Subject: Pump for heating and chilled water, 3,000 a year

We supply heating contractors, and need a close-coupled end suction pump, complete with its motor, to replace worn pumps in plant rooms. It should move 40 m³/h against 7 m of head and run continuously through the season. The water is between 5 and 105 °C, at up to 10 bar. Every pump is tested at 1.5 times its rated pressure.

The pipework and floor bolts stay, so these sizes are fixed:
- inlet: 3 in Class 125 flange, horizontal, axis 160 mm above the floor
- outlet: 2 1/2 in Class 125 flange facing up, centred over that axis, its face 208 mm above it and its centre 100 mm behind the inlet face
- four M12 floor bolts, 70 mm apart along the axis and 214 mm across, their middle 95.5 mm behind the inlet face

There are 650 mm from the inlet face to the wall behind. One fitter must be able to change the shaft seal within that length, with the pipes connected. Two people carry the pump down the stairs, so it may weigh 60 kg at most.

The rooms are damp and dusty, and reach 40 °C. A leaking seal must not wet the motor. No opening may let a 12 mm test finger reach anything live or turning. Supply is 460 V, three-phase, 60 Hz, through 3/4 in conduit from an existing starter. Motor face and shaft end must follow NEMA JM, so that a merchant's motor fits later. We also want 1/4 NPT gauge points at inlet and outlet, and a drain at the lowest point.

The works cost should stay under 650 dollars. We have machining, sheet metal, welding, winding and assembly shops, and buy from forges, sintering firms, foundries for all common metals, extruders, die casters, stampers, plastics and rubber moulders, and catalogue houses.

---

## What 40 m³/h at 7 m means

The water takes 1000 × 9.81 × 0.0111 × 7 = 763 W. At a pump efficiency near 0.62 the shaft needs about 1.23 kW, more than a 1 1/2 hp motor gives. I take 2 hp (1,490 W), which at 1,750 rpm is 8.1 N m, with 24 N m at peak. That leaves room to rate the pump a little beyond the request, at 43.8 m³/h and 7.3 m.

I rate the casing at 12 bar and test it at 18. Over the 165 mm opening behind the impeller, 12 bar pushes with 21,380 mm² × 1.2 MPa = 25.7 kN. On the 31.75 mm shaft sleeve it pushes the rotor rearward with 950 N, and the 18 bar test with 1,430 N.

## Fixed pipes settle the speed and the frame

| Question | Chosen | Rejected, and why |
|---|---|---|
| Motor speed | four poles, 1,750 rpm, 155 mm impeller | Two poles: the same 14.2 m/s tip speed needs 77 mm, less than the 79 mm eye. Six poles: 234 mm, so the rim is 117 mm below the shaft; the volute reaches 51 mm lower still, to 168 mm, and the floor is at 160 |
| What carries the pump | the casing's two feet on the old bolts, with a light stand under the motor | A bedplate of 480 × 270 × 8 mm adds 8.1 kg to 55 kg, and a riser for the motor comes on top |
| Way to the seal | rearward, with motor, bracket and impeller | A removable front cover carries the inlet flange, so the pipe would have to come off |
| Casing metal | ductile iron 65-45-12 | Grey iron: a factor of only 2.4 at the tongue. Bronze: about 26 kg at perhaps 8 dollars a kilo takes a third of the cost |

The unit is 486 mm long. The impeller's eye reaches 68 mm into the casing from the joint, so removal needs 554 mm of the 650.

## Getting the head from a 155 mm impeller

Six backward vanes leave at 22.5° through an outlet 16 mm wide. Less the vanes, its area is 6,910 mm², so the water passes at 1.61 m/s. At 1,750 rpm, whirl is 14.2 − 1.61/tan 22.5° − 2.5 for slip = 7.8 m/s. With an assumed hydraulic efficiency of 0.72, head is 14.2 × 7.8 / 9.81 × 0.72 = 8.1 m.

The volute widens from the top round the terminal-box side. A swan neck then brings the flow back to the centre line, where the outlet pipe is. The throat suits about 38 m³/h best.

The eye ring runs in a pressed-in bronze wear ring with 0.4 mm of clearance on diameter, so wear falls on a replaceable piece.

## A casing that stays while the rest leaves

The cover plugs the casing's 165 mm bore, carries the O-ring and centres the bracket. Eight 3/8-16 screws hold the joint. At 18 bar each carries 38.5/8 = 4.8 kN; tightened to 20 N m, it clamps with about 10 kN. Two of these screws, run into jacking holes, push the joint apart.

The parts that come off balance near the front edge of the motor's foot, so on a stand no longer than the foot they could tip forward. The motor's stand, bent from 3 mm sheet, therefore reaches 94 mm further, under the bracket. It ends 1 mm above the floor, as old floors aren't flat. Once the casing is bolted down, the fitter loosens the stand's four screws, lets it drop, and fills the gap under the motor's foot with slotted shims that are to be packed with the pump, and tightens the screws again. The shims aren't in the model yet.

At a seal change the stand carries about 57 − 21 (casing) = 36 kg. With friction on the floor taken as 0.5, they slide back with 36 × 9.81 × 0.5 = 180 N, which one fitter can pull. At the wall they leave 650 − 554 = 96 mm in front of the impeller, and it needs 38 mm to leave the shaft.

The casing's wall is about 8 mm on the near side and grows to 17 mm on the far side, where the pressure has the widest span. The tongue ends in a nose of 9 mm radius, blended into both walls.

## Keeping water out of the motor

A 1 1/4 in bellows seal, bought except for its spring, runs on a bronze sleeve. Its spring is shortened by 12.9 mm at 8.4 N/mm and gives 108 N. The cover's conical chamber is open to the back of the impeller, so pumped water reaches the faces. O-rings at both ends of the hub and inside the sleeve keep shaft and key dry.

Drips that pass the seal meet a rubber slinger and leave through three slots under the bracket. The slots are 10 mm wide, too narrow for the test finger.

## An enclosed motor behind a JM face

Damp and dust rule out an open motor. A fan under a hood blows air along the closed shell. The front 6206 bearing is clamped and takes the 950 N; the rear 6204 floats on a wave washer, so heat can lengthen the shaft. Both can be greased from outside. The pilot is 114.3 mm and the screws are on 149.2 mm, as in JM. The shaft end is 108 mm long, within the standard's limits.

## Pieces, and what 3,000 a year allows

| Pieces | Material | Process |
|---|---|---|
| Casing | ductile iron 65-45-12 | sand cast, machined |
| Cover, bracket, drive shield | grey iron | sand cast, machined |
| Impeller | bronze CuSn12 | sand cast on a core, machined |
| Wear ring, sleeve | bronze CuSn12 | turned from tube |
| Impeller washer | stainless 316 | turned |
| Seal spring | stainless 304 | coiled |
| Shaft | steel C45 | turned, milled, ground |
| Rotor and stator cores | electrical steel M400-50A | stamped, stacked |
| Rotor cage | aluminium A380 | die cast into the core |
| Rear shield, terminal box | aluminium A380 | die cast, machined |
| Shell, seam strap | steel DC01 | laser cut, rolled, welded |
| Motor foot, hood | steel DC01 | pressed |
| Box lid, plate holder, motor stand | steel DC01 | laser cut; holder and stand bent |
| Bearing clamp | mild steel S235 | laser cut, tapped |
| Fan | PP-GF30 | injection moulded |
| Slinger; gaskets | NBR; foam | die cut |
| Slot liners; wedges, phase papers | polyester film; aramid paper | die cut, formed |
| Winding | copper | wound, varnished |
| Pump and motor plates | aluminium 5052-H32 | laser cut |

Sand patterns suit the heavy iron at this volume. The casing's mould parts through the volute at x = 4.5, and its ribs and feet thin away from there. Sand-cast iron gets 2.5 mm of stock on machined faces. Die-casting tools go where one shot replaces much machining: the rear shield's ribs and lugs, and the box's saddle and posts.

Bearings, seal parts except the spring, O-rings, screws, clips, plugs, grease fittings, lead connectors and the stand's shims are bought.

## Order of assembly

1. Weld foot, strap and studs to the shell, size it, and press in the wound stator. Fit the terminal box.
2. Cast the cage, shrink the rotor on the shaft, grind and balance it; add clamp, bearings and drive shield.
3. Slide the rotor in; add rear shield, through bolts, fan and hood.
4. Fit slinger, bracket, and the cover with its seal seat.
5. Slide on the sleeve with the seal head, then fit key, impeller, washer and screw. The screw draws the sleeve home against the spring.
6. Join the casing, plug the ports, screw the stand to the motor's foot, pressure test and paint.

## Check against the brief

| Target | Verdict |
|---|---|
| 40 m³/h at 7 m | to be tested; 8.1 m calculated |
| 10 bar, 1.5 times in test | to be tested; rated 12, tested at 18 |
| 5 to 105 °C | to be tested; wetted rubber is EPDM |
| Flanges and floor bolts | met; Class 125 bolt circles of 152.4 and 139.7 mm, axis at 160 mm, outlet face 208 mm above it and centre 100 mm behind the inlet face, floor holes 70 × 214 mm with their middle 100 − 4.5 = 95.5 mm behind it |
| 650 mm with seal removal | met, 554 + 38 = 592 mm with the impeller drawn off the shaft |
| Seal change by one fitter, pipes connected | pipes stay: met; handling by one fitter: to be tested, as the 36 kg that come off slide on their stand with about 180 N |
| 60 kg | 57 kg estimated with the motor's stand; to be weighed |
| Motor dry if the seal leaks | to be tested |
| 12 mm finger | met; open slots are 10 mm at most, and the hood's 18 mm grease notch is backed by the rear shield |
| Continuous running at 40 °C, damp and dust | to be tested |
| 460 V supply, 3/4 in conduit | met; the leads are joined for 460 V at 2.9 A, and the box's entry is 3/4-14 NPSM |
| NEMA JM | face and shaft end: met; the standard allows a shaft end of 4.219 to 4.281 in, or 107.2 to 108.7 mm, and this one has 108. A merchant's motor: missed at the limits. The impeller's washer stands 1.9 mm beyond the shaft's tip, and the longest end with the rearmost shoulder leaves 1.9 − 0.7 − 0.5 = 0.7 mm there. But the shaft's two shoulders may lie 2.890 − 0.610 = 2.280 in, or 57.9 mm, apart, and the sleeve between them is 57.5 mm long. The hub would then meet the front step before it clamps the sleeve, so it needs a recess at least 0.5 mm deep round that step |
| Gauge points, drain | met; all three ports are tapped 1/4 NPT, and the drain is about 1 mm above the volute's lowest point |
| 650 dollars | not costed; iron castings, stamped cores and a shared die-casting alloy serve it, but pieces, bought parts and shop hours must be added up before release |

Trade-offs:
- A380 conducts less than half as well as pure aluminium, so the rotor slips more and runs warmer. At 1,700 rpm the head would still be about 7.6 m.
- The tongue is the casing's most stressed place, at an estimated 86 MPa at 12 bar. Grey iron, with 207 MPa, would leave a factor of 2.4, too little for a brittle casing that could burst; 4 is usual. Ductile iron 65-45-12, with 448 MPa, gives 5.2, at a higher price.
- The 43.8 m³/h rating lies to the right of the throat's best flow. A larger throat would leave less height for the neck under the fixed outlet.
- The motor overhangs the casing's feet, so the pump must be bolted down. The motor's own foot ends 71 mm above the floor: without a stand the unbolted pump would tip, and the motor would drop once the casing screws are out. The stand takes 1.5 kg of the 60 with its screws, and works only if the fitter sets its shims. Its screws leave 16 − 12.6 = 3.4 mm for these, so the floor under it may lie 1 mm higher than under the casing, or 2.4 mm lower. A higher spot must be ground down, and a lower one needs longer screws.

design.py (build123d, millimetres) builds the pieces and their assembly, and ends with product, the parts list, where each made piece names the folder of its shop programs. Its other words: bodies: what moves as one, the first standing still; joins: how the copies of a body hold; joints: a tree, each at 0 in the pose drawn; after: joints that move first; order: each copy with the way it comes from, and how far; show: about six seconds of the product at work; stands: false if it is held, hung or bolted down; mounted: what a wall, door or bench holds; along: threaded on before the wire is fixed; in_place: wound, tied or threaded where it sits; yearly: how many are made in a year; spec: the ratings, loads, sizes and flows of such a product; drives: what moves each axis; tools: tool points with their payload; harnesses: wires and cables with their ends, holds and runs, cut to length. Part 1 of 3:

FILE: design.py
"""Close-coupled end suction pump, 3 x 2 1/2 in, on a 2 hp four-pole NEMA 145JM motor.

X runs along the shaft toward the inlet, with 0 under the outlet's centre. Angles round the
shaft count from the top toward the terminal box (-Y), which is the way the impeller turns.
"""
from functools import cache
from math import copysign, cos, degrees, log, radians, sin, tan

from build123d import *


# ---------------------------------------------------------------- threads: major diameter, pitch
UNC_38, UNC_516, M4, M5, M6, M8 = (9.525, 1.588), (7.938, 1.411), (4, 0.7), (5, 0.8), (6, 1.0), (8, 1.25)
# ASME B1.20.1 1/4-18 NPT; its taper of 1 in 16 is drawn and listed straight, at the major diameter in the port's mouth
NPT_14 = (13.616, 1.411)
NPT_DRILL = 11.113    # 7/16 in, the standard's drill for the taper tap
NPSM_34, NPSM_DRILL = (26.3, 1.814), 24.5

# Screws' heads and nuts: across the flats or diameter, and height
HEX_38, HEX_516, HEX_M5, NUT_M5, PAN_M4 = (14.29, 6), (12.7, 5.2), (8, 3.5), (8, 4.7), (8, 3.1)
NUT_FLANGE_M5, FLANGE_NUT_M5 = (11.8, 1), (8, 5)    # DIN 6923
HEX_M8, WELD_NUT_M8 = (13, 5.3), (14, 6.5)
# Washers: bore, outside, thickness; lock washers are drawn as plain rings, pressed flat
PLAIN_M5, SPRING_M5, TOOTHED_M4 = (5.3, 10, 1), (5.1, 9.2, 1.2), (4.3, 8, 0.5)
LOCK_38, LOCK_516, COPPER_38 = (9.8, 17.3, 2.4), (8.2, 14.8, 2), (10.2, 13.9, 1)

# ---------------------------------------------------------------- castings: stock on machined faces, draft in pockets
IRON_STOCK, BRONZE_STOCK, DIE_STOCK, POCKET_DRAFT = 2.5, 2, 0.6, 1.6

# ---------------------------------------------------------------- casing
AXIS_Z = 160
INLET_X, INLET_D, INLET_RIM, INLET_PCD, INLET_T = 100, 76.2, 190.5, 152.4, 22    # ASME B16.1 Class 125, 3 in
OUTLET_Z, OUTLET_D, OUTLET_RIM, OUTLET_PCD, OUTLET_T = 208, 63.5, 177.8, 139.7, 19.4    # ASME B16.1 Class 125, 2 1/2 in
FLANGE_HOLE, QUARTERS = 19.05, (45, 135, 225, 315)
CASE_FACE, RING_R, RING_L, BEAD_X, BEAD_W, POCKET_X = -36, 94, 31, 35, 9, 28
CHAMBER_D, CHAMBER_BACK, CHAMBER_FRONT, CHAMBER_CORNER, CHAMBER_LEAD = 165, -11, 13.5, 9, (2, 0.7)
CASE_SCREWS, CASE_PCD, CASE_BOSS_D, CASE_SCREW_L, CASE_TAP = 8, 190, 22, 28.6, 16.5
CASE_ANGLES = [(k + 0.5) * 360 / CASE_SCREWS for k in range(CASE_SCREWS)]
RIB_T, RIB_EDGE, NECK_RIB_R, BLEND, RING_BLEND, DRAFT, ARROW_H = 8, 3, 59, 5, 2.5, 1.1, 1.5
VOLUTE_X, VOLUTE_ROOT, THROAT_ANGLE = 4.5, 78, 330    # the mould parts at VOLUTE_X
# The volute's outside: angle, radius of its widest line, radius of its crest, half width, x of its middle.
# On the far side, where the pressure has the widest span, the wall grows to 17
VOLUTE = [(0, 89, 107, 23, 4.5), (30, 89, 109.5, 26, 4.5), (60, 89, 111.5, 26, 4.5), (90, 90, 113.5, 26.5, 4.5), (120, 92, 116.5, 27, 4.5),
          (150, 95, 120.5, 27.5, 4.5), (180, 98, 129, 31.5, 3), (210, 101, 137, 33, 2.5), (240, 103, 142, 33, 2.5),
          (270, 105, 143, 33, 2.5), (300, 107, 139.5, 32, 1.5), (329, 111, 143, 32, 2)]
# Its waterway, in the same terms and with its fullness
WATERWAY_ROOT = 60
WATERWAY = [(-16, 72, 81.5, 13, 1, 2), (4, 73, 85.5, 14.5, 1, 2), (28, 79, 92.5, 15, 2, 2.1), (58, 86, 100, 16, 3.5, 2.2),
            (88, 89, 105, 17.5, 4.5, 2.3), (118, 91, 108.5, 18.5, 4.5, 2.3), (148, 94, 112.5, 19, 4.5, 2.3), (178, 97, 117, 19.5, 4.5, 2.3),
            (208, 100, 121, 20, 4.5, 2.3), (238, 102, 124.5, 20, 4.5, 2.3), (268, 104, 127.5, 20.5, 4.5, 2.3), (298, 107, 130, 20.5, 4.5, 2.3),
            (328, 111, 134.5, 21, 4.5, 2.3)]
# The tongue's round nose: angle and radius of its middle, its radius, x of its two ends, and their blends
TONGUE_AT, TONGUE_R, TONGUE_X, TONGUE_BLEND = (5, 95), 9, (CHAMBER_BACK - 0.5, 19), 14
# The swan neck: (y, z) of its inner and of its outer side, x of its middle, half width, fullness
NECK = [((38.5, 68), (70, 123.5), 2, 32, 2.3), ((11, 69), (58.5, 133.5), 1.5, 32, 2.2), ((-27, 75), (49, 145), 1.5, 32.5, 2.3),
        ((-33, 116), (43, 160), 2.5, 33.5, 2.3), ((-34.5, 157), (40, 179), 1.5, 36.5, 2.1), ((-39.5, 198), (39.5, 198), 0, 39.5, 2)]
DIFFUSER = [((42, 62), (74.5, 110.5), 4.5, 19.5, 2.2), ((21, 84), (55, 124), 3, 21.5, 2.3), ((-6, 105), (42, 139), 3, 22, 2.3),
            ((-21, 127), (36, 156), 3, 24.5, 2.1), ((-27, 159), (31.5, 175), 1.5, 28.5, 2), ((-30, 192), (30, 192), 0, 30, 2)]
# Ribs, as corners with their radii: on the neck's side (y, z), on its front and back (x, z), and the hoops round the volute (x, radius)
RIB_TOP = OUTLET_Z - OUTLET_T + 5
SIDE_RIB = [(-20, 88, 4), (-20, RIB_TOP, 4), (-46, RIB_TOP, 4), (-38.5, 124, 40), (-57, 84, 4)]
FRONT_RIB = [(10, 74, 4), (10, RIB_TOP, 4), (48, RIB_TOP, 4), (46, 156, 40), (33, 74, 4)]
BACK_RIB = [(-25, 80, 4), (-32, 114, 40), (-45, 145, 40), (-46, RIB_TOP, 4), (-10, RIB_TOP, 4), (-10, 80, 4)]
NEAR_HOOP = [(-27, 72, 4), (-27, 107.5, 5), (4, 119.5, 35), (25, 111, 18), (34, 96, 14), (30, 72, 4)]
FAR_HOOP = [(-30, 72, 4), (-34, 137, 26), (4, 152.5, 28), (39, 138, 26), (38.5, 100, 20), (27, 72, 4)]
NOZZLE_RIBS, NOZZLE_BLEND = (0, 90), 6.5
# By the volute's wide half the other two ribs are joined to a solid haunch: its angles, and its knee (x, radius, blend)
HAUNCH, HAUNCH_KNEE = (173, 277), (39, 63, 28)
FLUSH_BOSS = (45, CASE_PCD - 6)    # angle and circle
ARROW = [(114, 323), (105, 314), (111.5, 314), (111.5, 301), (116.5, 301), (116.5, 314), (123, 314)]    # radius, angle
FOOT_X, FOOT_L, FOOT_IN, FOOT_OUT, FOOT_T = VOLUTE_X, 123, 57, 134, 13
FOOT_HOLE, FOOT_HOLES = 14, (70, 214)
WEB_Y, WEB_T, WEB_LEAN, GUSSET_T = 71.5, 10, 21.5, 12
OUTLET_BOSS_D, DRAIN_BOSS_D, INLET_BOSS_D, PLUG_IN, PORT_TAP = 32, 25, 27, 8, 11
OUTLET_TAP, DRAIN, INLET_TAP = (50, 174), (44, -111), (81, 98)    # (x, z), (x, z), (x, y)

# ---------------------------------------------------------------- cover, bracket, plate
COVER_FRONT, COVER_RECESS, COVER_WALL, COVER_HUB, COVER_BORE, PILOT_PLAY = 17.5, 4, 9, (68, 13), 34.8, 0.06
COVER_RING, COVER_RING_AT, COVER_GLAND = (160, 3), 11, (CHAMBER_D - 4.8, 4.15)    # the O-ring, and its groove's diameter and width
COVER_NOSE_D = CHAMBER_D - 1    # on the O-ring's wet side the cover stands clear of the bore, so that it can't rust in
SPOKE_R, SPOKE, SPOKE_FACED_R = 56, (46, 18), 46    # the cover's spokes: their middle, length and width, and where their faces begin
COVER_PCD, COVER_ANGLES, COVER_SCREW_L, COVER_TAP, COVER_HOLE = 143, CASE_ANGLES[1::2], 25.4, 12.2, 8.7
JACK_PCD, JACK_ANGLES = 182, (135, 315)    # two casing screws, run into these holes, push bracket and cover out of the casing
BRACKET_D, BRACKET_T, BRACKET_L, BRACKET_RIBS, MOTOR_FLANGE_T = 232, 15, 69, (0, 90, 270), 11
LANTERN_D, LANTERN_WALL, SCREW_HOLE, SCREW_LAND_D, LAND_CORNER, WEEP_D, WEEP_PCD = 114, 8, 10.3, 171, 0.8, 8, 142
LANTERN_SLOTS, LANTERN_SLOT = (150, 180, 210), (26, 10)
PLATE_ANGLE, PLATE_R, PLATE_SIZE, PLATE_AT, PLATE_T = 42, 125, (63.5, 72), (-15.5, 23), 0.76
HOLDER_T, HOLDER_W, HOLDER_L, HOLDER_CORNER = 2.66, 48, 60, 4
HOLDER_HOLE = (CASE_PCD / 2 * sin(radians(PLATE_ANGLE - CASE_ANGLES[0])), CASE_PCD / 2 * cos(radians(PLATE_ANGLE - CASE_ANGLES[0])))
HOLDER_FOOT = SCREW_LAND_D / 2 + 1    # the radius of its lower edge, clear of the bracket's land

# ---------------------------------------------------------------- the motor's face and shaft end: NEMA 145JM
FACE_X = CASE_FACE - BRACKET_L
JM_PILOT, JM_PILOT_H, JM_PCD, JM_TAP, MOTOR_SCREW_L = 114.3, 4, 149.2, 15, 25.4
JM_LENGTH, JM_STEP, JM_SHOULDER = 108, 73, 16    # AH, ET and EQ, from the motor's face
JM_NECK_D, JM_SLEEVE_D, JM_TIP_D, JM_END_TAP = 29.36, 25.39, 22.21, 19
KEY_W, KEY_L, KEYWAY_L, KEY_FLOOR = 4.76, 35, 42, 8.45

# ---------------------------------------------------------------- impeller and seal
IMPELLER_D, IMPELLER_CAST_D, OUTLET_BACK, OUTLET_W, SHROUD_T = 155, 164, -9.5, 16, 3.5    # trimmed to the duty
EYE_D, EYE_RING_D, EYE_X, HUB_D, HUB_NOSE = 79, 89, 32, 38, 6
HUB_SEAT = FACE_X + JM_STEP + 0.5    # the hub bears on the sleeve, clear of the shaft's step
HUB_X, HUB_BORE, HUB_KEYWAY = HUB_SEAT - 3, JM_TIP_D + 0.02, (KEY_W + 0.04, KEY_FLOOR + KEY_W + 0.15)
IMPELLER_BACK, IMPELLER_FRONT = OUTLET_BACK - SHROUD_T, OUTLET_BACK + OUTLET_W + SHROUD_T
VANES, VANE_T, VANE_ROOT_R, VANE_START = 6, 3.5, 28, 175
# A vane's angle at each radius. Its inlet edge runs from radius 31 at the hub to 43 at the shroud, where the rated flow arrives at 25 and 18 degrees
VANE_ANGLES = [(VANE_ROOT_R, 30.5), (31, 28), (37, 24), (43, 21), (50, 20.5), (63, 21.5), (IMPELLER_D / 2, 22.5)]
BACK_VANE_R, BACK_VANE, BACK_VANE_H = 51, (42, 5.5), 3.5
WEAR_RING_D, WEAR_RING_X, WEAR_RING_L, WEAR_RING_TIGHT, EYE_PLAY = 98, 22, 11.5, 0.08, 0.4
NOSE_WASHER_D, NOSE_WASHER_T, NOSE_WASHER_EDGE, NOSE_WASHER_FLAT, NOSE_WASHER_HOLE, NOSE_SCREW_L = 37, 9.5, 3.2, 22, 10, 28.6
# An O-ring at each end of the hub keeps the water from shaft and key. Their glands: inside, outside, length
HUB_RING, NOSE_GLAND, BACK_GLAND = (29, 1.5), (28.6, 32.8, 1.2), (29.4, 31.8, 2.1)
NOSE_FLOOR = HUB_NOSE - NOSE_GLAND[2] + 0.1    # the washer bears here, and its rim stands clear of the nose
SLEEVE_D, SLEEVE_BORE, SLEEVE_X = 31.75, JM_SLEEVE_D + 0.04, FACE_X + JM_SHOULDER
SLEEVE_L, SLEEVE_RING, SLEEVE_RING_AT, SLEEVE_GLAND = HUB_SEAT - SLEEVE_X, (25, 1.5), 9, (JM_SLEEVE_D + 2.3, 2.15)
SLEEVE_COLLAR_D, SLEEVE_COLLAR_T, SLEEVE_LEAD = 37, 2.5, (2, 0.6)    # the seal goes on over the lead-in, and its spring bears on the collar
SLEEVE_COLLAR_X = HUB_X - 0.5 - SLEEVE_COLLAR_T
# Bellows seal for a 1 1/4 in sleeve
SEAL_L, SEAT_BORE, SEAT_L, SEAT_RING = 27, 47.63, 11.1, (43, 3)
SEAL_X = SLEEVE_COLLAR_X - SEAL_L
COVER_SEAT = SEAL_X - SEAT_L - CASE_FACE
COVER_BACK, COVER_MOUTH = COVER_SEAT - 6, COVER_SEAT + SEAT_L - 0.5
SPRING_D, SPRING_WIRE, SPRING_COILS, SPRING_FREE, SPRING_FROM, SPRING_HOLDER_T = 51.6, 3.8, 2, 36, 3.1, 0.8    # 8.4 N/mm, 108 N
SPRING_L = SEAL_L - SPRING_FROM - SPRING_HOLDER_T
SLINGER_D, SLINGER_BORE, SLINGER_T, SLINGER_X = 54, JM_NECK_D - 0.5, 3, FACE_X + 9

# ---------------------------------------------------------------- motor
SHELL_D, SHELL_T, SHIELD_L, SHELL_L, SHELL_LEAD = 168, 1.8, 33, 198, (1.2, 0.3)
SHELL_DRAIN_D, SHELL_DRAIN_AT = 3.2, 12
SHELL_X = FACE_X - SHIELD_L
REAR_X = SHELL_X - SHELL_L
SHELL_BORE = SHELL_D - 2 * SHELL_T
RABBET_D, RABBET_L = SHELL_BORE - 0.04, 6
VENT_ANGLES, VENT_DEPTH, VENT_W = (91, 106, 121, 165, 195, 239, 254, 269), 23, 14.5
VENT_FLOOR = (62.5, 11.2)    # its radius and width
POCKET_ANGLES, POCKET_R, POCKET_SIZE = (21, 68, 292, 339), 70, (15.5, 26)
FRONT_BEARING, FRONT_SEAT = (30, 62, 16), -12    # 6206; its front side, from the motor's face
REAR_BEARING, REAR_SEAT = (20, 47, 14), -7    # 6204; its rear side, from the shell's end
WEB_X = FRONT_SEAT - FRONT_BEARING[2]
CLAMP_D, CLAMP_T, CLAMP_PCD, CLAMP_ANGLES, CLAMP_SEAT, CLAMP_NIP = 74, 6.35, 87, (90, 270), -21, 0.2
GREASE_ROOM_X = -6
GROUNDING_RING = (36.1, 67.6, 7.5)
RING_LAND_D, CLAMP_RECESS_D, SHIELD_BORE, WAVE_GAP = 54, 106, JM_NECK_D + 0.8, 2
TIE_PCD, TIE_L, TIE_TAP, M5_HOLE = 154, 220, 10, 5.5
REAR_L, REAR_WALL, REAR_BORE = 20, 4, 20.3
REAR_HUB_END, WAVE_SEAT = REAR_SEAT + REAR_BEARING[2] + 1, REAR_SEAT - WAVE_GAP
FRONT_NIPPLE, REAR_NIPPLE = (0, -9, 57), (14, -12.5, 61)    # angle, x on its shield, length of its passage
NIPPLE_R, NIPPLE_SEAT_D, NIPPLE_TAP, REAR_PASSAGE_D = 83.2, 11, 7.5, 5.1
# Spent grease leaves each bearing by a like passage straight down, through a relief valve
FRONT_GREASE, REAR_GREASE = ([nipple, (180, *nipple[1:])] for nipple in (FRONT_NIPPLE, REAR_NIPPLE))
REAR_RIB_R, REAR_RIB_L, REAR_RIB, GREASE_RIB = 53.5, 59, (3.8, 10, 1), (11.2, 9.7, 2.4)    # the ribs' middle and length; width, height and edge of each
GREASE_FLUTE = (21.5, 79, 9, 2.4)    # radii, width and depth
STACK_X, STACK_L, STATOR_BORE, AIR_GAP, CORE_SEAT_D, LAMINATION_T = -229.5, 85, 98, 0.35, 32, 0.5
STATOR_D = SHELL_BORE + 0.08    # pressed into the shell
CORE_STOCK = 0.15    # on the faces of both cores that are ground
SLOTS, SLOT_FROM, SLOT_TO, SLOT_MOUTH, TOOTH_W = 36, 50, 63, 2.6, 4.3
LINER_T, LINER_CUFF, END_TURN_L, END_TURN_R = 0.25, 3, 30, (50, 71.5)
WEDGE_T, WEDGE_LEGS = 0.25, (51.8, 55)    # between these radii its legs lap the liner's
PHASE_R, PHASE_X, PHASE_W, PHASE_T = (57, 64), (61, -61), 27, 0.25    # the papers between the phases' end turns, from the stack's middle
LINER_L = STACK_L + 2 * LINER_CUFF
TURNS, WIRE_D, AMPS = 53, 0.9, 2.9    # conductors in a slot, their wire, and the current at 460 V
BARS, BAR_R, BAR_W = 28, (33, 45.2), (2.6, 5.3)
END_RING_L, END_RING_R, CAGE_BLADES, CAGE_BLADE = 8, (21, STATOR_BORE / 2 - 0.8), 7, (18, 4, 11)
SKEW = 360 / SLOTS    # the bars wind on by one stator slot, against cogging and whine
HOOD_X, HOOD_D, HOOD_L, HOOD_T, HOOD_CORNER = -343, 182.6, 43, 0.91, 26
HOOD_SCREW_ANGLES, HOOD_FIX_X, HOOD_TAP, HOOD_NOTCH = (0, 120, 240), -348.5, 10, (15, 18)
HOOD_SLOTS = [(28, 49, 24, 6), (14, 25, 16, 5)]    # count, radius, length and width
FAN_X, FAN_D, FAN_T, FAN_HUB_L, FAN_BLADES, FAN_BORE, FAN_FLAT = -358, 132, 2.4, 20, 9, 16, 7
FAN_HUB_WALL, FAN_BLADE, FAN_BLADE_ROOT, FAN_FILLET, FAN_MOUTH, FAN_PLAY = 2.4, (1.9, 15), 24, 1.1, (16.5, 1.5), 0.2
# The fan is pressed on, and a spring band shuts the hub's slit end on the shaft, so that it stays tight when the plastic creeps
FAN_SEAT_D, FAN_TIGHT, FAN_STOCK, FAN_SLITS, FAN_SLIT = FAN_BORE - 0.02, 0.08, 0.1, 3, (1.8, 12.5)
FAN_HUB_R, FAN_HUB_TAPER = FAN_BORE / 2 + FAN_HUB_WALL, 0.1
FAN_CLAMP, FAN_CLAMP_EAR = (12, 1.3), (6, 3.5)    # DIN 3021: the band's width and thickness, and its ears' height and half spread
CLIP_GROOVES = {30: (28.6, 1.5), 16: (15.2, 1)}    # DIN 471: groove diameter, thickness

# ---------------------------------------------------------------- shaft, from the motor's face
CORE_SHOULDER, REAR_SHOULDER, FAN_SHOULDER = STACK_X + STACK_L / 2 - FACE_X, REAR_X + REAR_SEAT + REAR_BEARING[2] - FACE_X, FAN_X - FACE_X
SHAFT_END, COLLAR_D, RELIEF, CENTRES = FAN_SHOULDER - FAN_HUB_L - 4, 36, (2, 0.2), (11, 6.3)
# Its steps from each end up to the collar: where each begins, its diameter, and whether it is ground
FRONT_STEPS = [(JM_LENGTH, JM_TIP_D, True), (JM_STEP, JM_SLEEVE_D, True), (JM_SHOULDER, JM_NECK_D, False),
               (FRONT_SEAT + 4, FRONT_BEARING[0] + 0.01, True), (WEB_X, COLLAR_D, False)]
REAR_STEPS = [(SHAFT_END, FAN_SEAT_D, False), (FAN_SHOULDER, 19.5, False), (REAR_SHOULDER - REAR_BEARING[2] - 0.5, REAR_BEARING[0] + 0.01, True),
              (REAR_SHOULDER, 26, False), (CORE_SHOULDER - STACK_L - 2, CORE_SEAT_D + 0.05, True), (CORE_SHOULDER, COLLAR_D, False)]
# Its grooves (from, to, diameter): a relief at each ground shoulder, and those for the two clips
RELIEFS = [(*sorted((x, x + copysign(RELIEF[0], start - x))), d - 2 * RELIEF[1])
           for steps in (FRONT_STEPS, REAR_STEPS) for (start, d, ground), (x, *_) in zip(steps, steps[1:]) if ground]
CLIP_SEATS = [(*sorted((x, x + way * (CLIP_GROOVES[d][1] + 0.1))), CLIP_GROOVES[d][0])
              for x, way, d in ((FRONT_SEAT, 1, FRONT_BEARING[0]), (FAN_SHOULDER - FAN_HUB_L - FAN_PLAY, -1, FAN_BORE))]

# ---------------------------------------------------------------- on the shell
BASE_X, BASE_L, BASE_W, BASE_T, BASE_DROP = -166, 150, 159, 3.04, 88.9
BASE_WRAP, BASE_SLOPE, BASE_CORNER = 30, 60, 8
BASE_HOLE, BASE_HOLES_X, BASE_HOLES_Y = 8.7, (-12, -113.6, -139), 139.7    # NEMA 143T and 145T feet
# The motor's stand, of the foot's sheet: its reach ahead of the foot, width, lips on the floor, height at the front, and the gap that shims take up
STAND_REACH, STAND_W, STAND_LIP, STAND_TOE, STAND_GAP, STAND_SCREW_L = 94, 172, 16, 25, 1, 16
STAND_BOLTS = [(x, side * BASE_HOLES_Y / 2) for x in (BASE_HOLES_X[0], BASE_HOLES_X[-1]) for side in (1, -1)]
STRAP_X, STRAP_ANGLE, STRAP_SIZE, STRAP_CORNER, STRAP_T = -320, -17, (18, 53), 3, 1.52
MOTOR_PLATE_X, MOTOR_PLATE_ANGLE, MOTOR_PLATE_SIZE, MOTOR_PLATE_ARCH, MOTOR_PLATE_T = -184, 64.5, (67, 97), 6.5, 0.46
RIVET_ANGLES, RIVET_D, RIVET_L, RIVET_HOLE, RIVET_DRILL = [MOTOR_PLATE_ANGLE + a for a in (-30, -20, 20, 30)], 2.5, 3.2, 2.8, 2.2

# ---------------------------------------------------------------- terminal box; "out" is measured from the shaft's axis
BOX_X, BOX_SIZE, BOX_CORNER, BOX_OUT, BOX_WALL, BOX_DRAFT = -295, (69, 99), 10, 134, 3, 1.5
LID_T, LID_SCREWS, EAR_R, LID_POST_R = 1.9, (59, 90), 6.5, 5.5
# Box and lid are screwed down on metal stops, which leave gaps that squeeze their foam gaskets by a third
BOX_GASKET_T, BOX_GAP, LID_GASKET_T, LID_GAP = 3, 2, 1.5, 1
LID_STOP_D, LID_GASKET_HOLE = 6.5, 7
LID_OUT = BOX_OUT + LID_GAP
LID_SIZE, LID_WINDOW = [pitch + 2 * EAR_R for pitch in LID_SCREWS], (*[side - 2 * BOX_WALL - 1 for side in BOX_SIZE], 21)
BOX_FLOOR = SHELL_D / 2 + BOX_GAP + BOX_WALL + 1    # top of the pads on the floor
BOX_STUDS_X, STUD_L, STUD_FLANGE, STUD_HOLE, LEAD_HOLE = (-21, 21), 16, (6.5, 0.8), M5_HOLE, 17    # M5 studs, welded to the shell
STUD_RECESS = (7.5, 1.3)    # under the box, for each stud's flange and weld
# The grommet's groove takes the box's floor and the shell's wall: its bore, its flange in the box and its lip inside the shell, and the groove's width
GROMMET_BORE, GROMMET_FLANGE, GROMMET_LIP, GROMMET_GROOVE = 13, (22, 2), (21, 3.5), 8.5
EARTH_X, EARTH_ANGLE, EARTH_HOLE = -14, -15, 19    # the earth stud stands on the shell, in a hole of the box's floor
EARTH_Y = -BOX_FLOOR * sin(radians(EARTH_ANGLE))
# The saddle's stops (x, angle, diameter): one round each stud, and one under each corner
SADDLE_STOPS = [*[(x, 0, 12) for x in BOX_STUDS_X], *[(x, angle, 5) for x in (-23, 23) for angle in (-27, 27)]]
# The leads lie folded in the box, and end side by side at this (y, out). Three carry a lever connector each, for the lines
LEAD_END, CONNECTORS_X, CONNECTOR, CONNECTOR_PITCH = (-16, 126), (-21, -12, -3), (8.3, 18.6, 13.1), 5.6
CONDUIT_AT, CONDUIT_BOSS, CONDUIT_L = (0, 109), (34, 6), 10
PLUG_GASKET, PLUG_GAP = (NPSM_34[0] + 0.2, CONDUIT_BOSS[0] - 1, 1.5), 1.2    # the plug squeezes its gasket by a fifth
M4_HOLE, LID_TAP, BOX_GASKET_SIZE = 4.5, 7.2, (70, 104)
# Holes along the box's middle line: x and diameter
BOX_HOLES = [(0, LEAD_HOLE), *[(x, STUD_HOLE) for x in BOX_STUDS_X]]
# Holes in the box's gasket: x, angle, diameter
BOX_GASKET_HOLES = [(0, 0, LEAD_HOLE + 0.4), (EARTH_X, EARTH_ANGLE, EARTH_HOLE), *[(x, angle, d + 3.5) for x, angle, d in SADDLE_STOPS]]
# Holes in the shell (angle, x, diameter): for the leads, for the plate's drive screws, and a drain for condensate under each end
SHELL_HOLES = [(90, BOX_X, LEAD_HOLE + 1), *[(a, MOTOR_PLATE_X, RIVET_DRILL) for a in RIVET_ANGLES],
               *[(180, x, SHELL_DRAIN_D) for x in (SHELL_X - SHELL_DRAIN_AT, REAR_X + SHELL_DRAIN_AT)]]


# ================================================================ planes and sketches that several pieces use

UP = (Align.CENTER, Align.CENTER, Align.MIN)
DOWN = (Align.CENTER, Align.CENTER, Align.MAX)


def across(x, way=1):
    """The plane square to the shaft at x; its own x points up."""
    return Plane((x, 0, 0), x_dir=(0, 0, 1), z_dir=(way, 0, 0))


def outward(angle, r=0, x=0):
    """The plane that looks away from the shaft at this angle and radius."""
    way = Vector(0, -sin(radians(angle)), cos(radians(angle)))
    return Plane(way * r + Vector(x, 0, 0), x_dir=(1, 0, 0), z_dir=way)


def meridian(angle):
    """The plane through the shaft at this angle; points on it are (x, radius)."""
    return Plane((0, 0, 0), x_dir=(1, 0, 0), z_dir=(0, -cos(radians(angle)), -sin(radians(angle))))


SEAM = meridian(200)    # round castings are revolved from here, clear of their ribs and holes


def on_circle(x, pcd, angles, way=1):
    """Places on a bolt circle round the shaft, looking along it."""
    return [Plane(outward(a, pcd / 2, x).origin, x_dir=(0, 0, 1), z_dir=(way, 0, 0)).location for a in angles]


def polar(r, angle):
    return r * cos(radians(angle)), r * sin(radians(angle))


def outline(points, plane=Plane.XY):
    """A closed sketch through (u, v) corners; a third number rounds that corner."""
    with BuildSketch(plane) as sketch:
        Polygon(*[p[:2] for p in points], align=None)
        for u, v, radius in (p for p in points if len(p) == 3):
            fillet(sketch.vertices().sort_by_distance((u, v, 0))[0], radius)
    return sketch.sketch


def band(x0, x1, d0, d1):
    """The section of a plain ring about X."""
    return outline([(x0, d0 / 2), (x1, d0 / 2), (x1, d1 / 2), (x0, d1 / 2)])


def slab(points, plane, thickness, edge):
    """A cast rib or web, centred on its plane, with rounded edges."""
    with BuildPart() as rib:
        extrude(outline(points), thickness / 2, both=True)
        fillet([e for f in rib.faces().filter_by(Plane.XY) for e in f.edges()], edge)
    return plane * rib.part


def crowned(low, high, plane, reach=120):
    """A bar across the mould's parting (u = 0), from v = low to high there, which thins both ways by the draft."""
    fall = reach * tan(radians(DRAFT))
    with BuildPart() as bar:
        extrude(outline([(-reach, low + fall), (0, low, 200), (reach, low + fall), (reach, high - fall), (0, high, 200), (-reach, high - fall)], plane),
                200, both=True)
    return bar.part


def blend(casting, shape, radius):
    """Adds shape to the casting that is being built, with a fillet round its root."""
    add(shape)
    fillet(casting.edges(Select.NEW), radius)


def pad(length, width, height, draft, corner=0, edge=0):
    """A rib, boss or pocket's sand that stands on z = 0 and narrows by the draft, with rounded corners and top edges."""
    with BuildPart() as block:
        with BuildSketch():
            Rectangle(length, width)
        extrude(amount=height, taper=draft)
        if corner:
            fillet([e for e in block.edges() if e.bounding_box().size.Z > height / 2], corner)
        if edge:
            fillet(block.faces().sort_by(Axis.Z)[-1].edges(), edge)
    return block.part


def drilled(d, depth):
    """A blind hole down -Z, with the drill's point."""
    with BuildPart() as hole:
        revolve(outline([(0, 0), (d / 2, 0), (d / 2, -depth), (0, -depth - 0.3 * d)], Plane.XZ), Axis.Z)
    return hole.part


def tapped(thread, depth, drill_depth=None, drill_d=None):
    """A tapped hole down -Z; the core drill goes 1.5 pitches further, or to drill_depth."""
    d, pitch = thread
    with BuildPart() as hole:
        add(drilled(drill_d or round(d - pitch, 1), drill_depth or depth + 1.5 * pitch))
        Cylinder(d / 2, depth, align=DOWN)
    return hole.part


# ================================================================ casing

OUTLET_TAP_PLANE = Plane((OUTLET_TAP[0], 0, OUTLET_TAP[1]), x_dir=(0, 0, 1), z_dir=(1, 0, 0))
DRAIN_PLANE = Plane((DRAIN[0], 0, DRAIN[1]), x_dir=(0, 0, 1), z_dir=(1, 0, 0))
INLET_TAP_PLANE = outward(270, INLET_TAP[1], INLET_TAP[0])
PORTS = [(OUTLET_TAP_PLANE, 26), (DRAIN_PLANE, 35), (INLET_TAP_PLANE, 64)]    # each with the depth of its hole


def port_boss(plane, d, length):
    with BuildPart() as boss, Locations(plane):
        Cone(d / 2 + length * tan(radians(DRAFT)), d / 2, length, align=DOWN)
    return boss.part


def oval(inner, outer, widest, x, half, fullness):
    """A section of the volute or neck from the point inner to the point outer (y, z), widest at that distance from inner."""
    start, span = Vector(x, *inner), Vector(x, *outer) - Vector(x, *inner)
    points = []
    for k in range(16):
        c, s = (copysign(abs(round(f(radians(22.5 * k)), 9)) ** (2 / fullness), f(radians(22.5 * k))) for f in (cos, sin))
        reach = widest + c * (span.length - widest if c > 0 else widest)
        points.append(start + span.normalized() * reach - Vector(half * s, 0, 0))
    points = points[8:] + points[:8]
    return Wire([Edge.make_spline(points, periodic=True, parameters=list(range(17)))])


def spiral_section(angle, root, widest, crest, half, x, fullness=2.3):
    inner, outer = (tuple(outward(angle, r).origin)[1:] for r in (root, crest))
    return oval(inner, outer, widest - root, x, half, fullness)


def spiral(rows, root):
    return Solid.make_loft([spiral_section(angle, root, *sizes) for angle, *sizes in rows])


def swan_neck(rows):
    return Solid.make_loft([oval(inner, outer, (Vector(outer) - Vector(inner)).length / 2, *rest) for inner, outer, *rest in rows])


@cache
def casing_waterway():
    """The room that the casing's core forms: inlet, impeller chamber, volute and diffuser."""
    with BuildPart() as water:
        add(spiral(WATERWAY, WATERWAY_ROOT))
        add(swan_neck(DIFFUSER))
        # the tongue ties the front wall to the back: it ends in a thick round nose that is blended into both
        nose, (back, front), reach = outward(*TONGUE_AT).origin, TONGUE_X, 62
        before = outline([(back, TONGUE_R, TONGUE_BLEND), (front, TONGUE_R, TONGUE_BLEND), (front - 1, reach, 6), (back - 0.5, reach, 6)],
                         meridian(TONGUE_AT[0] + 176))
        revolve(Pos(nose) * before, Axis(nose, (1, 0, 0)), 150)
        # the ring that carries the screws, and the thick front wall, run out into the volute's sides
        revolve(outline([(CASE_FACE, 10), (CHAMBER_BACK, 10), (CHAMBER_BACK, 100, 10), (CASE_FACE, 135)], SEAM), Axis.X, mode=Mode.SUBTRACT)
        revolve(outline([(CHAMBER_FRONT - 8, 10), (CHAMBER_FRONT - 8, 56), (CHAMBER_FRONT + 16, 108), (CHAMBER_FRONT + 16, 10)], SEAM),
                Axis.X, mode=Mode.SUBTRACT)
        seat_end = WEAR_RING_X + WEAR_RING_L
        revolve(outline([(CASE_FACE, 0), (CASE_FACE, CHAMBER_D / 2), (CHAMBER_FRONT, CHAMBER_D / 2, CHAMBER_CORNER), (CHAMBER_FRONT + 1.5, 57, 6),
                         (WEAR_RING_X, 52), (WEAR_RING_X, WEAR_RING_D / 2), (seat_end, WEAR_RING_D / 2), (seat_end, EYE_D / 2),
                         (INLET_X - INLET_T, INLET_D / 2), (INLET_X, INLET_D / 2), (INLET_X, 0)]), Axis.X)
        with Locations((0, 0, OUTLET_Z)):
            Cylinder(OUTLET_D / 2, OUTLET_T, align=DOWN)
    return water.part


@cache
def casing_foot():
    """The foot on -Y: leaning web, gusset and sole."""
    top, half, width = FOOT_T - AXIS_Z, FOOT_L / 2, FOOT_OUT - FOOT_IN
    lean = Vector(0, sin(radians(WEB_LEAN)), cos(radians(WEB_LEAN)))
    web_plane = Plane((FOOT_X, -WEB_Y, top), x_dir=(1, 0, 0), z_dir=(0, -lean.Z, lean.Y)).offset(-WEB_T / 2)
    gusset = [(-FOOT_OUT - 3, top - 9, 2.5), (2 - WEB_Y, top - 9, 2.5), (-50, -94, 4), (-52, -78, 4), (-88, -58, 4)]
    sole_plane = Plane((FOOT_X, -(FOOT_IN + FOOT_OUT) / 2, -AXIS_Z))
    with BuildPart() as web:
        extrude(outline([(-half - 3, -8, 3.5), (half + 3, -8, 3.5), (25, 73, 4), (-22, 73, 4)]), WEB_T, both=True)
        add(crowned(-WEB_T / 2 - 0.6, WEB_T / 2 + 0.6, Plane.XZ), mode=Mode.INTERSECT)
        fillet([e for e in web.edges() if e.bounding_box().size.Z < 2 and not (e.bounding_box().size.X < 0.01 and e.length > 20)], RIB_EDGE)
    with BuildPart() as sole:
        Box(FOOT_L + 44, width + 44, 2 * FOOT_T, align=UP)
        add(crowned(-FOOT_T, FOOT_T + 0.6, Plane.XZ), mode=Mode.INTERSECT)
    with BuildPart() as plan:
        Box(FOOT_L, 2 * width, 2 * (FOOT_T + 8))
        add(crowned(-width / 2 - 0.6, width / 2 + 0.6, Plane.XY), mode=Mode.INTERSECT)
        fillet([e for e in plan.edges().filter_by(Axis.Z) if abs(e.center().X) > half - 1], 4)
    with BuildPart() as trim:
        Box(FOOT_L + 100, width + 100, FOOT_T + 8, align=UP)
        add(plan.part, mode=Mode.SUBTRACT)
    with BuildPart() as foot:
        add(web_plane * web.part)
        blend(foot, slab(gusset, Plane.YZ.offset(FOOT_X + 1), GUSSET_T, 2), BLEND)
        blend(foot, sole_plane * sole.part, 4)
        add(sole_plane * trim.part, mode=Mode.SUBTRACT)
        sides = [f for f in foot.faces() if f.bounding_box().min.Z < 0.1 - AXIS_Z < f.bounding_box().max.Z]
        fillet([e for f in sides for e in f.edges() if e.bounding_box().min.Z > top - 1], 2)
    return foot.part


@cache
def casing_nozzle():
    """Bead, front wall, inlet nozzle with its ribs and haunch, and inlet flange."""
    back = INLET_X - INLET_T
    wall = [(-12, 0), (-12, RING_R), (BEAD_X, RING_R, 5), (BEAD_X, RING_R - BEAD_W, 4), (POCKET_X, RING_R - BEAD_W - 4, 8), (POCKET_X, 66, 12),
            (39, 56.5, 20), (57, 48.5, 30), (back, 47, 8), (back, INLET_RIM / 2, 2), (INLET_X, INLET_RIM / 2, 0.8), (INLET_X, 0)]
    rib = [(10, RING_R - 3, 4), (BEAD_X - 1, RING_R - 3, 4), (BEAD_X - 1.5, NECK_RIB_R + 1.5, 11), (back + 6, NECK_RIB_R - 2, 4),
           (back + 6, 40, 4), (10, 40, 4)]
    with BuildPart() as haunch:
        revolve(outline([rib[0], (BEAD_X - 2, RING_R - 3, 4), HAUNCH_KNEE, *rib[3:]], meridian(HAUNCH[0])), Axis.X, HAUNCH[1] - HAUNCH[0])
        fillet([e for f in haunch.faces().filter_by(GeomType.PLANE) - haunch.faces().filter_by(Plane.YZ) for e in f.edges()], RIB_EDGE)
    with BuildPart() as nozzle:
        revolve(outline(wall, meridian(135)), Axis.X)
        for angle in NOZZLE_RIBS:
            blend(nozzle, slab(rib, meridian(angle), RIB_T, RIB_EDGE), NOZZLE_BLEND)
        blend(nozzle, haunch.part, NOZZLE_BLEND)
        blend(nozzle, port_boss(INLET_TAP_PLANE, INLET_BOSS_D, 56), 2)
    return nozzle.part


def throat_hoop():
    """The hoop where the volute turns into the neck."""
    _, widest, crest, half, x = VOLUTE[-1]
    with BuildPart() as hoop:
        extrude(Face(spiral_section(THROAT_ANGLE, VOLUTE_ROOT - 4, widest, crest + 3.5, half + 3.5, x)), RIB_T / 2, both=True)
        fillet([e for f in hoop.faces().filter_by(GeomType.PLANE) for e in f.edges()], RIB_EDGE)
    return hoop.part


def outlet_flange():
    with BuildPart() as flange:
        with Locations((0, 0, OUTLET_Z)):
            Cylinder(OUTLET_RIM / 2, 2 * OUTLET_T, align=DOWN, rotation=(0, 0, 45))
        add(crowned(-OUTLET_T, OUTLET_T, Plane((VOLUTE_X, 0, OUTLET_Z), x_dir=(1, 0, 0), z_dir=(0, -1, 0))), mode=Mode.INTERSECT)
        rims = flange.edges().filter_by(GeomType.LINE, reverse=True)
        fillet(rims.filter_by_position(Axis.Z, 0, OUTLET_Z - 1), 2)
        fillet(flange.edges().group_by(Axis.Z)[-1], 0.8)
    return flange.part


@cache
def casing_volute():
    """Volute and swan neck with their ribs, the two feet and the outlet flange."""
    with BuildPart() as volute:
        add(spiral(VOLUTE, VOLUTE_ROOT))
        blend(volute, swan_neck(NECK), 12)
        blend(volute, slab(SIDE_RIB, Plane.YZ.offset(3), RIB_T + 2, 2), 4)
        blend(volute, slab(FRONT_RIB, meridian(0), RIB_T - 0.5, RIB_EDGE), 7)
        blend(volute, slab(BACK_RIB, meridian(0), RIB_T, RIB_EDGE), BLEND)
        for hoop, angle in ((NEAR_HOOP, 90), (FAR_HOOP, 270)):
            blend(volute, slab(hoop, meridian(angle), RIB_T + 1, RIB_EDGE), BLEND)
        for foot in (casing_foot(), casing_foot().mirror(Plane.XZ)):
            blend(volute, foot, BLEND)
        blend(volute, outlet_flange(), 3.5)
        # the gauge tap's boss hangs from the flange
        boss = pad(OUTLET_BOSS_D + 10, OUTLET_BOSS_D, 26, DRAFT, OUTLET_BOSS_D / 2 - 1.5)
        blend(volute, OUTLET_TAP_PLANE * (Pos(5, 0, -26) * boss), 3)
        blend(volute, throat_hoop(), 4)
    return volute.part


def screw_ring():
    """The casing's joint face: a ring with bosses for the casing screws, and a blank one for a flush line."""
    grow = RING_L * tan(radians(DRAFT + 0.4))
    with BuildPart() as ring:
        with Locations(across(CASE_FACE)):
            Cone(RING_R + 0.8, RING_R + 0.8 + grow, RING_L, align=UP, rotation=(0, 0, CASE_ANGLES[0]))
        for angle, pcd in [*[(a, CASE_PCD) for a in CASE_ANGLES], FLUSH_BOSS]:
            with Locations(*on_circle(CASE_FACE, pcd, [angle])):
                Cone(CASE_BOSS_D / 2, CASE_BOSS_D / 2 + grow, RING_L, align=UP, rotation=(0, 0, angle + 180))
        fillet([e for e in ring.edges() if e.bounding_box().size.X > RING_L - 1], BLEND)
    return ring.part


def cast_arrow():
    """In low relief on the volute; it shows which way the impeller turns."""
    with BuildPart() as arrow:
        extrude(outline([polar(r, a) for r, a in ARROW], across(BEAD_X + ARROW_H)), -12)
        add(Pos(ARROW_H, 0, 0) * spiral(VOLUTE, VOLUTE_ROOT), mode=Mode.INTERSECT)
    return arrow.part


@cache
def casing_body():
    """The casing's outside, solid."""
    with BuildPart() as drum:
        add([casing_nozzle(), screw_ring()])
    with BuildPart() as body:
        add(casing_volute())
        blend(body, drum.part, RING_BLEND)
        blend(body, port_boss(DRAIN_PLANE, DRAIN_BOSS_D, 34), 2)
        add(cast_arrow())
    return body.part


def casing_holes():
    """All that is drilled and tapped in the casing, and the lead-in for the cover's O-ring."""
    with BuildPart() as holes:
        with Locations(across(CASE_FACE)):
            Cone(CHAMBER_D / 2 + CHAMBER_LEAD[1], CHAMBER_D / 2 - CHAMBER_LEAD[1], 2 * CHAMBER_LEAD[0], align=UP)
        with Locations(*on_circle(INLET_X, INLET_PCD, QUARTERS)):
            Cylinder(FLANGE_HOLE / 2, INLET_T, align=DOWN)
        with Locations((0, 0, OUTLET_Z)), PolarLocations(OUTLET_PCD / 2, 4, 45):
            Cylinder(FLANGE_HOLE / 2, OUTLET_T + 1, align=DOWN)
        with Locations((FOOT_X, 0, -AXIS_Z)), GridLocations(*FOOT_HOLES, 2, 2):
            Cylinder(FOOT_HOLE / 2, FOOT_T + 1, align=UP)
        with Locations(*on_circle(CASE_FACE, CASE_PCD, CASE_ANGLES, -1)):
            add(tapped(UNC_38, CASE_TAP))
        for plane, depth in PORTS:    # the two gauge taps and the drain
            with Locations(plane):
                add(tapped(NPT_14, PORT_TAP, depth, NPT_DRILL))
    return holes.solids()


def make_casing():
    with BuildPart() as casing:
        add(casing_body())
        add([casing_waterway(), *casing_holes()], mode=Mode.SUBTRACT)
    return casing.part


# ================================================================ the rest of the pump end

def make_wear_ring():
    bore = (EYE_RING_D + EYE_PLAY) / 2
    rim = (WEAR_RING_D + WEAR_RING_TIGHT) / 2    # pressed into the casing
    with BuildPart() as ring:
        revolve(outline([(0, bore + 0.8), (0.8, bore), (WEAR_RING_L, bore), (WEAR_RING_L, rim - 0.4), (WEAR_RING_L - 1.2, rim), (0, rim)]), Axis.X)
    return ring.part


def cover_casting():
    """A dished wall between the rim and the seal's hub, with four spokes behind it that take its screws."""
    s, wall, back = IRON_STOCK, COVER_FRONT - COVER_WALL, -COVER_RECESS - IRON_STOCK
    rim, bore = CHAMBER_D / 2 + s, SEAT_BORE / 2 - s
    with BuildPart() as pockets:
        revolve(outline([(wall, 40), (wall, 73), (back - 1, 74.5), (back - 1, 39)], meridian(COVER_ANGLES[0])), Axis.X)
        with Locations(across(wall + 1, -1)), PolarLocations(SPOKE_R, len(COVER_ANGLES), -COVER_ANGLES[0]):
            add(pad(*SPOKE, wall - back + 3, POCKET_DRAFT), mode=Mode.SUBTRACT)
        fillet([e for e in pockets.edges() if e.bounding_box().max.X > back], 3)
    with BuildPart() as cover:
        revolve(outline([(COVER_BACK - s, 0), (COVER_BACK - s, COVER_HUB[0] / 2 + s, 2), (back, 38), (back, rim - 0.5), (wall, rim + 0.5),
                         (COVER_FRONT + s, rim), (COVER_FRONT + s, 30), (COVER_MOUTH + s + 1, 26.2, 2), (COVER_MOUTH + s, bore + 0.2, 2),
                         (COVER_SEAT + s, bore - 0.2, 2), (COVER_SEAT + s, 0)]), Axis.X)
        add(pockets.solids(), mode=Mode.SUBTRACT)
    return cover.part


def make_cover():
    """x = 0 is the casing's joint face. Its rim carries the O-ring, and centres the bracket on the casing; the hub is for the chuck."""
    rim, nose, bore, hole, back = (CHAMBER_D - PILOT_PLAY) / 2, COVER_NOSE_D / 2, SEAT_BORE / 2, COVER_BORE / 2, -COVER_RECESS
    hub, shoulder, (gland, width) = COVER_HUB[0] / 2, COVER_BACK + COVER_HUB[1], COVER_GLAND
    with BuildPart() as cover:
        add(cover_casting())
        revolve(outline([(COVER_BACK, hole), (COVER_BACK, hub - 0.5), (COVER_BACK + 0.5, hub), (shoulder, hub), (shoulder, SPOKE_FACED_R),
                         (back, SPOKE_FACED_R), (back, rim - 0.6), (back + 0.6, rim), (COVER_RING_AT, rim), (COVER_RING_AT, nose),
                         (COVER_FRONT - 1, nose), (COVER_FRONT, nose - 0.5), (COVER_FRONT, 32.5, 2), (COVER_MOUTH, 28.5, 1), (COVER_MOUTH, bore + 0.6),
                         (COVER_MOUTH - 1.6, bore), (COVER_SEAT, bore), (COVER_SEAT, hole)]), Axis.X, mode=Mode.INTERSECT)
        revolve(band(COVER_RING_AT - width / 2, COVER_RING_AT + width / 2, gland, CHAMBER_D), Axis.X, mode=Mode.SUBTRACT)
        with Locations(*on_circle(back, COVER_PCD, COVER_ANGLES, -1)):
            add(tapped(UNC_516, COVER_TAP), mode=Mode.SUBTRACT)
    return cover.part

@cache
def bracket_spool():
    """The bracket's outside as cast: two flanges, the tube between them and three ribs."""
    s, tube, back = IRON_STOCK, LANTERN_D / 2, BRACKET_L - BRACKET_T - IRON_STOCK
    small, large = SHELL_D / 2 + s, BRACKET_D / 2 + s
    with BuildPart() as spool:
        revolve(outline([(-s, 0), (-s, small - 0.2), (MOTOR_FLANGE_T, small + 0.3), (MOTOR_FLANGE_T, tube, 5), (back, tube, 6), (back, large + 0.4),
                         (BRACKET_L + s, large - 0.3), (BRACKET_L + s, 0)], SEAM), Axis.X)
        for angle in BRACKET_RIBS:
            blend(spool, slab([(4, tube - 6, 3.5), (4, 74.5, 3.5), (back + 7, 83.5, 3.5), (back + 7, tube - 6, 3.5)], meridian(angle), RIB_T, RIB_EDGE), 3)
    return spool.part


def bracket_room():
    """The room round the seal that the bracket's core forms, with three drain slots too narrow for a finger."""
    s, bore, recess = IRON_STOCK, LANTERN_D / 2 - LANTERN_WALL, BRACKET_L - COVER_RECESS
    with BuildPart() as room:
        revolve(outline([(-s, 0), (-s, JM_PILOT / 2 - s), (JM_PILOT_H + 0.5 - s, JM_PILOT / 2 - s, 2), (JM_PILOT_H + 0.5 - s, bore, 2),
                         (recess + s, bore, 2), (recess + s, CHAMBER_D / 2 - s, 2), (BRACKET_L + s, CHAMBER_D / 2 - s), (BRACKET_L + s, 0)]), Axis.X)
        with BuildSketch(*[outward(angle, bore - 3, (MOTOR_FLANGE_T + BRACKET_L - BRACKET_T - s) / 2) for angle in LANTERN_SLOTS]):
            SlotOverall(*LANTERN_SLOT)
        extrude(amount=LANTERN_WALL + 4)
    return room.part


def make_bracket():
    """x = 0 bears on the motor's face, round the NEMA JM pilot. The large flange bears flat on the casing, and its recess holds the cover."""
    pilot, floor, recess, back = (JM_PILOT + PILOT_PLAY) / 2, JM_PILOT_H + 0.5, BRACKET_L - COVER_RECESS, BRACKET_L - BRACKET_T
    small, large, land, seat = SHELL_D / 2, BRACKET_D / 2, SCREW_LAND_D / 2, CHAMBER_D / 2
    with BuildPart() as bracket:
        add(bracket_spool())
        add(bracket_room(), mode=Mode.SUBTRACT)
        revolve(outline([(0, pilot + 0.5), (0, small, 0.5), (MOTOR_FLANGE_T + 1, small), (MOTOR_FLANGE_T + 1, land), (back, land, LAND_CORNER),
                         (back, large, 1), (BRACKET_L, large, 1), (BRACKET_L, seat + 0.5), (BRACKET_L - 0.5, seat), (recess, seat), (recess, 0),
                         (floor, 0), (floor, pilot), (0.5, pilot)], SEAM), Axis.X, mode=Mode.INTERSECT)
        with Locations(*on_circle(BRACKET_L, WEEP_PCD, [180])):    # empties the cover's back
            Cylinder(WEEP_D / 2, BRACKET_T + IRON_STOCK + 1, align=DOWN, mode=Mode.SUBTRACT)
        with Locations(*on_circle(0, JM_PCD, QUARTERS)):
            Cylinder(SCREW_HOLE / 2, MOTOR_FLANGE_T, align=UP, mode=Mode.SUBTRACT)
        with Locations(*on_circle(back, CASE_PCD, CASE_ANGLES)):
            Cylinder(SCREW_HOLE / 2, BRACKET_T, align=UP, mode=Mode.SUBTRACT)
        with Locations(*on_circle(BRACKET_L, JACK_PCD, JACK_ANGLES)):
            Cylinder(UNC_38[0] / 2, BRACKET_T + 1, align=DOWN, mode=Mode.SUBTRACT)
        with Locations(*on_circle(recess, COVER_PCD, COVER_ANGLES)):
            Cylinder(COVER_HOLE / 2, BRACKET_T, align=DOWN, mode=Mode.SUBTRACT)
    return bracket.part


def vane():
    """One backward vane: a spiral that crosses each radius at its vane angle."""
    wraps = [VANE_START]
    for (r0, angle0), (r1, angle1) in zip(VANE_ANGLES, VANE_ANGLES[1:]):
        wraps.append(wraps[-1] - degrees(log(r1 / r0) / tan(radians((angle0 + angle1) / 2))))
    with BuildSketch() as blade:
        with BuildLine():
            outer, inner = [Spline([Vector(polar(r, wrap)) + Vector(polar(side * VANE_T / 2, wrap + angle)) for (r, angle), wrap in zip(VANE_ANGLES, wraps)],
                                   tangents=[polar(1, wraps[k] + VANE_ANGLES[k][1] - 90) for k in (0, -1)], tangent_scalars=(1, 1)) for side in (1, -1)]
            TangentArc(outer @ 1, inner @ 1, tangent=outer % 1)
            Line(outer @ 0, inner @ 0)
        make_face()
    return blade.sketch


@cache
def impeller_passages():
    """The room that the impeller's core forms; it runs on past the stock at rim and eye."""
    rim, eye, front, mouth = IMPELLER_CAST_D / 2 + 3, EYE_D / 2, OUTLET_BACK + OUTLET_W, EYE_X + 2 * BRONZE_STOCK
    nose = HUB_NOSE + BRONZE_STOCK
    with BuildPart() as blade:
        extrude(across(OUTLET_BACK - 2) * vane(), EYE_X - OUTLET_BACK)
        # the inlet edge sweeps back from the hub to the eye, and is rounded
        revolve(outline([(OUTLET_BACK - 4, 0), (OUTLET_BACK - 4, VANE_ROOT_R + 1), (front + 13, eye + 8), (EYE_X, eye + 8), (EYE_X, 0)]),
                Axis.X, mode=Mode.SUBTRACT)
        fillet(blade.faces().filter_by(GeomType.CONE)[0].edges().sort_by(SortBy.LENGTH)[-2:], 1.2)
    with BuildPart() as water:
        revolve(outline([(nose, 0), (nose, HUB_D / 2 - 0.5), (OUTLET_BACK, 22, 9), (OUTLET_BACK, rim), (front - 0.3, rim),
                         (front + 3, eye, 13), (mouth, eye), (mouth, 0)]), Axis.X)
        for k in range(VANES):
            add(blade.part, rotation=(k * 360 / VANES, 0, 0), mode=Mode.SUBTRACT)
            fillet(water.edges(Select.NEW), 2)
    return water.part


def impeller_body():
    """The impeller's outside as cast, with the back vanes that relieve its thrust."""
    s = BRONZE_STOCK
    rim, ring, front = IMPELLER_CAST_D / 2, EYE_RING_D / 2 + s, IMPELLER_FRONT + s
    with BuildPart() as body:
        revolve(outline([(HUB_X - s, 0), (HUB_X - s, HUB_D / 2), (IMPELLER_BACK, HUB_D / 2 + 1, 3), (IMPELLER_BACK, rim),
                         (OUTLET_BACK + OUTLET_W / 2, rim + 0.4), (front, rim), (front + 2.7, ring + 0.5, 7), (EYE_X + s, ring), (EYE_X + s, 0)]), Axis.X)
        for place in PolarLocations(BACK_VANE_R, VANES):
            blend(body, across(IMPELLER_BACK + 1, -1) * (place * pad(*BACK_VANE, BACK_VANE_H + 1, 5, 2, 1)), 2)
    return body.part
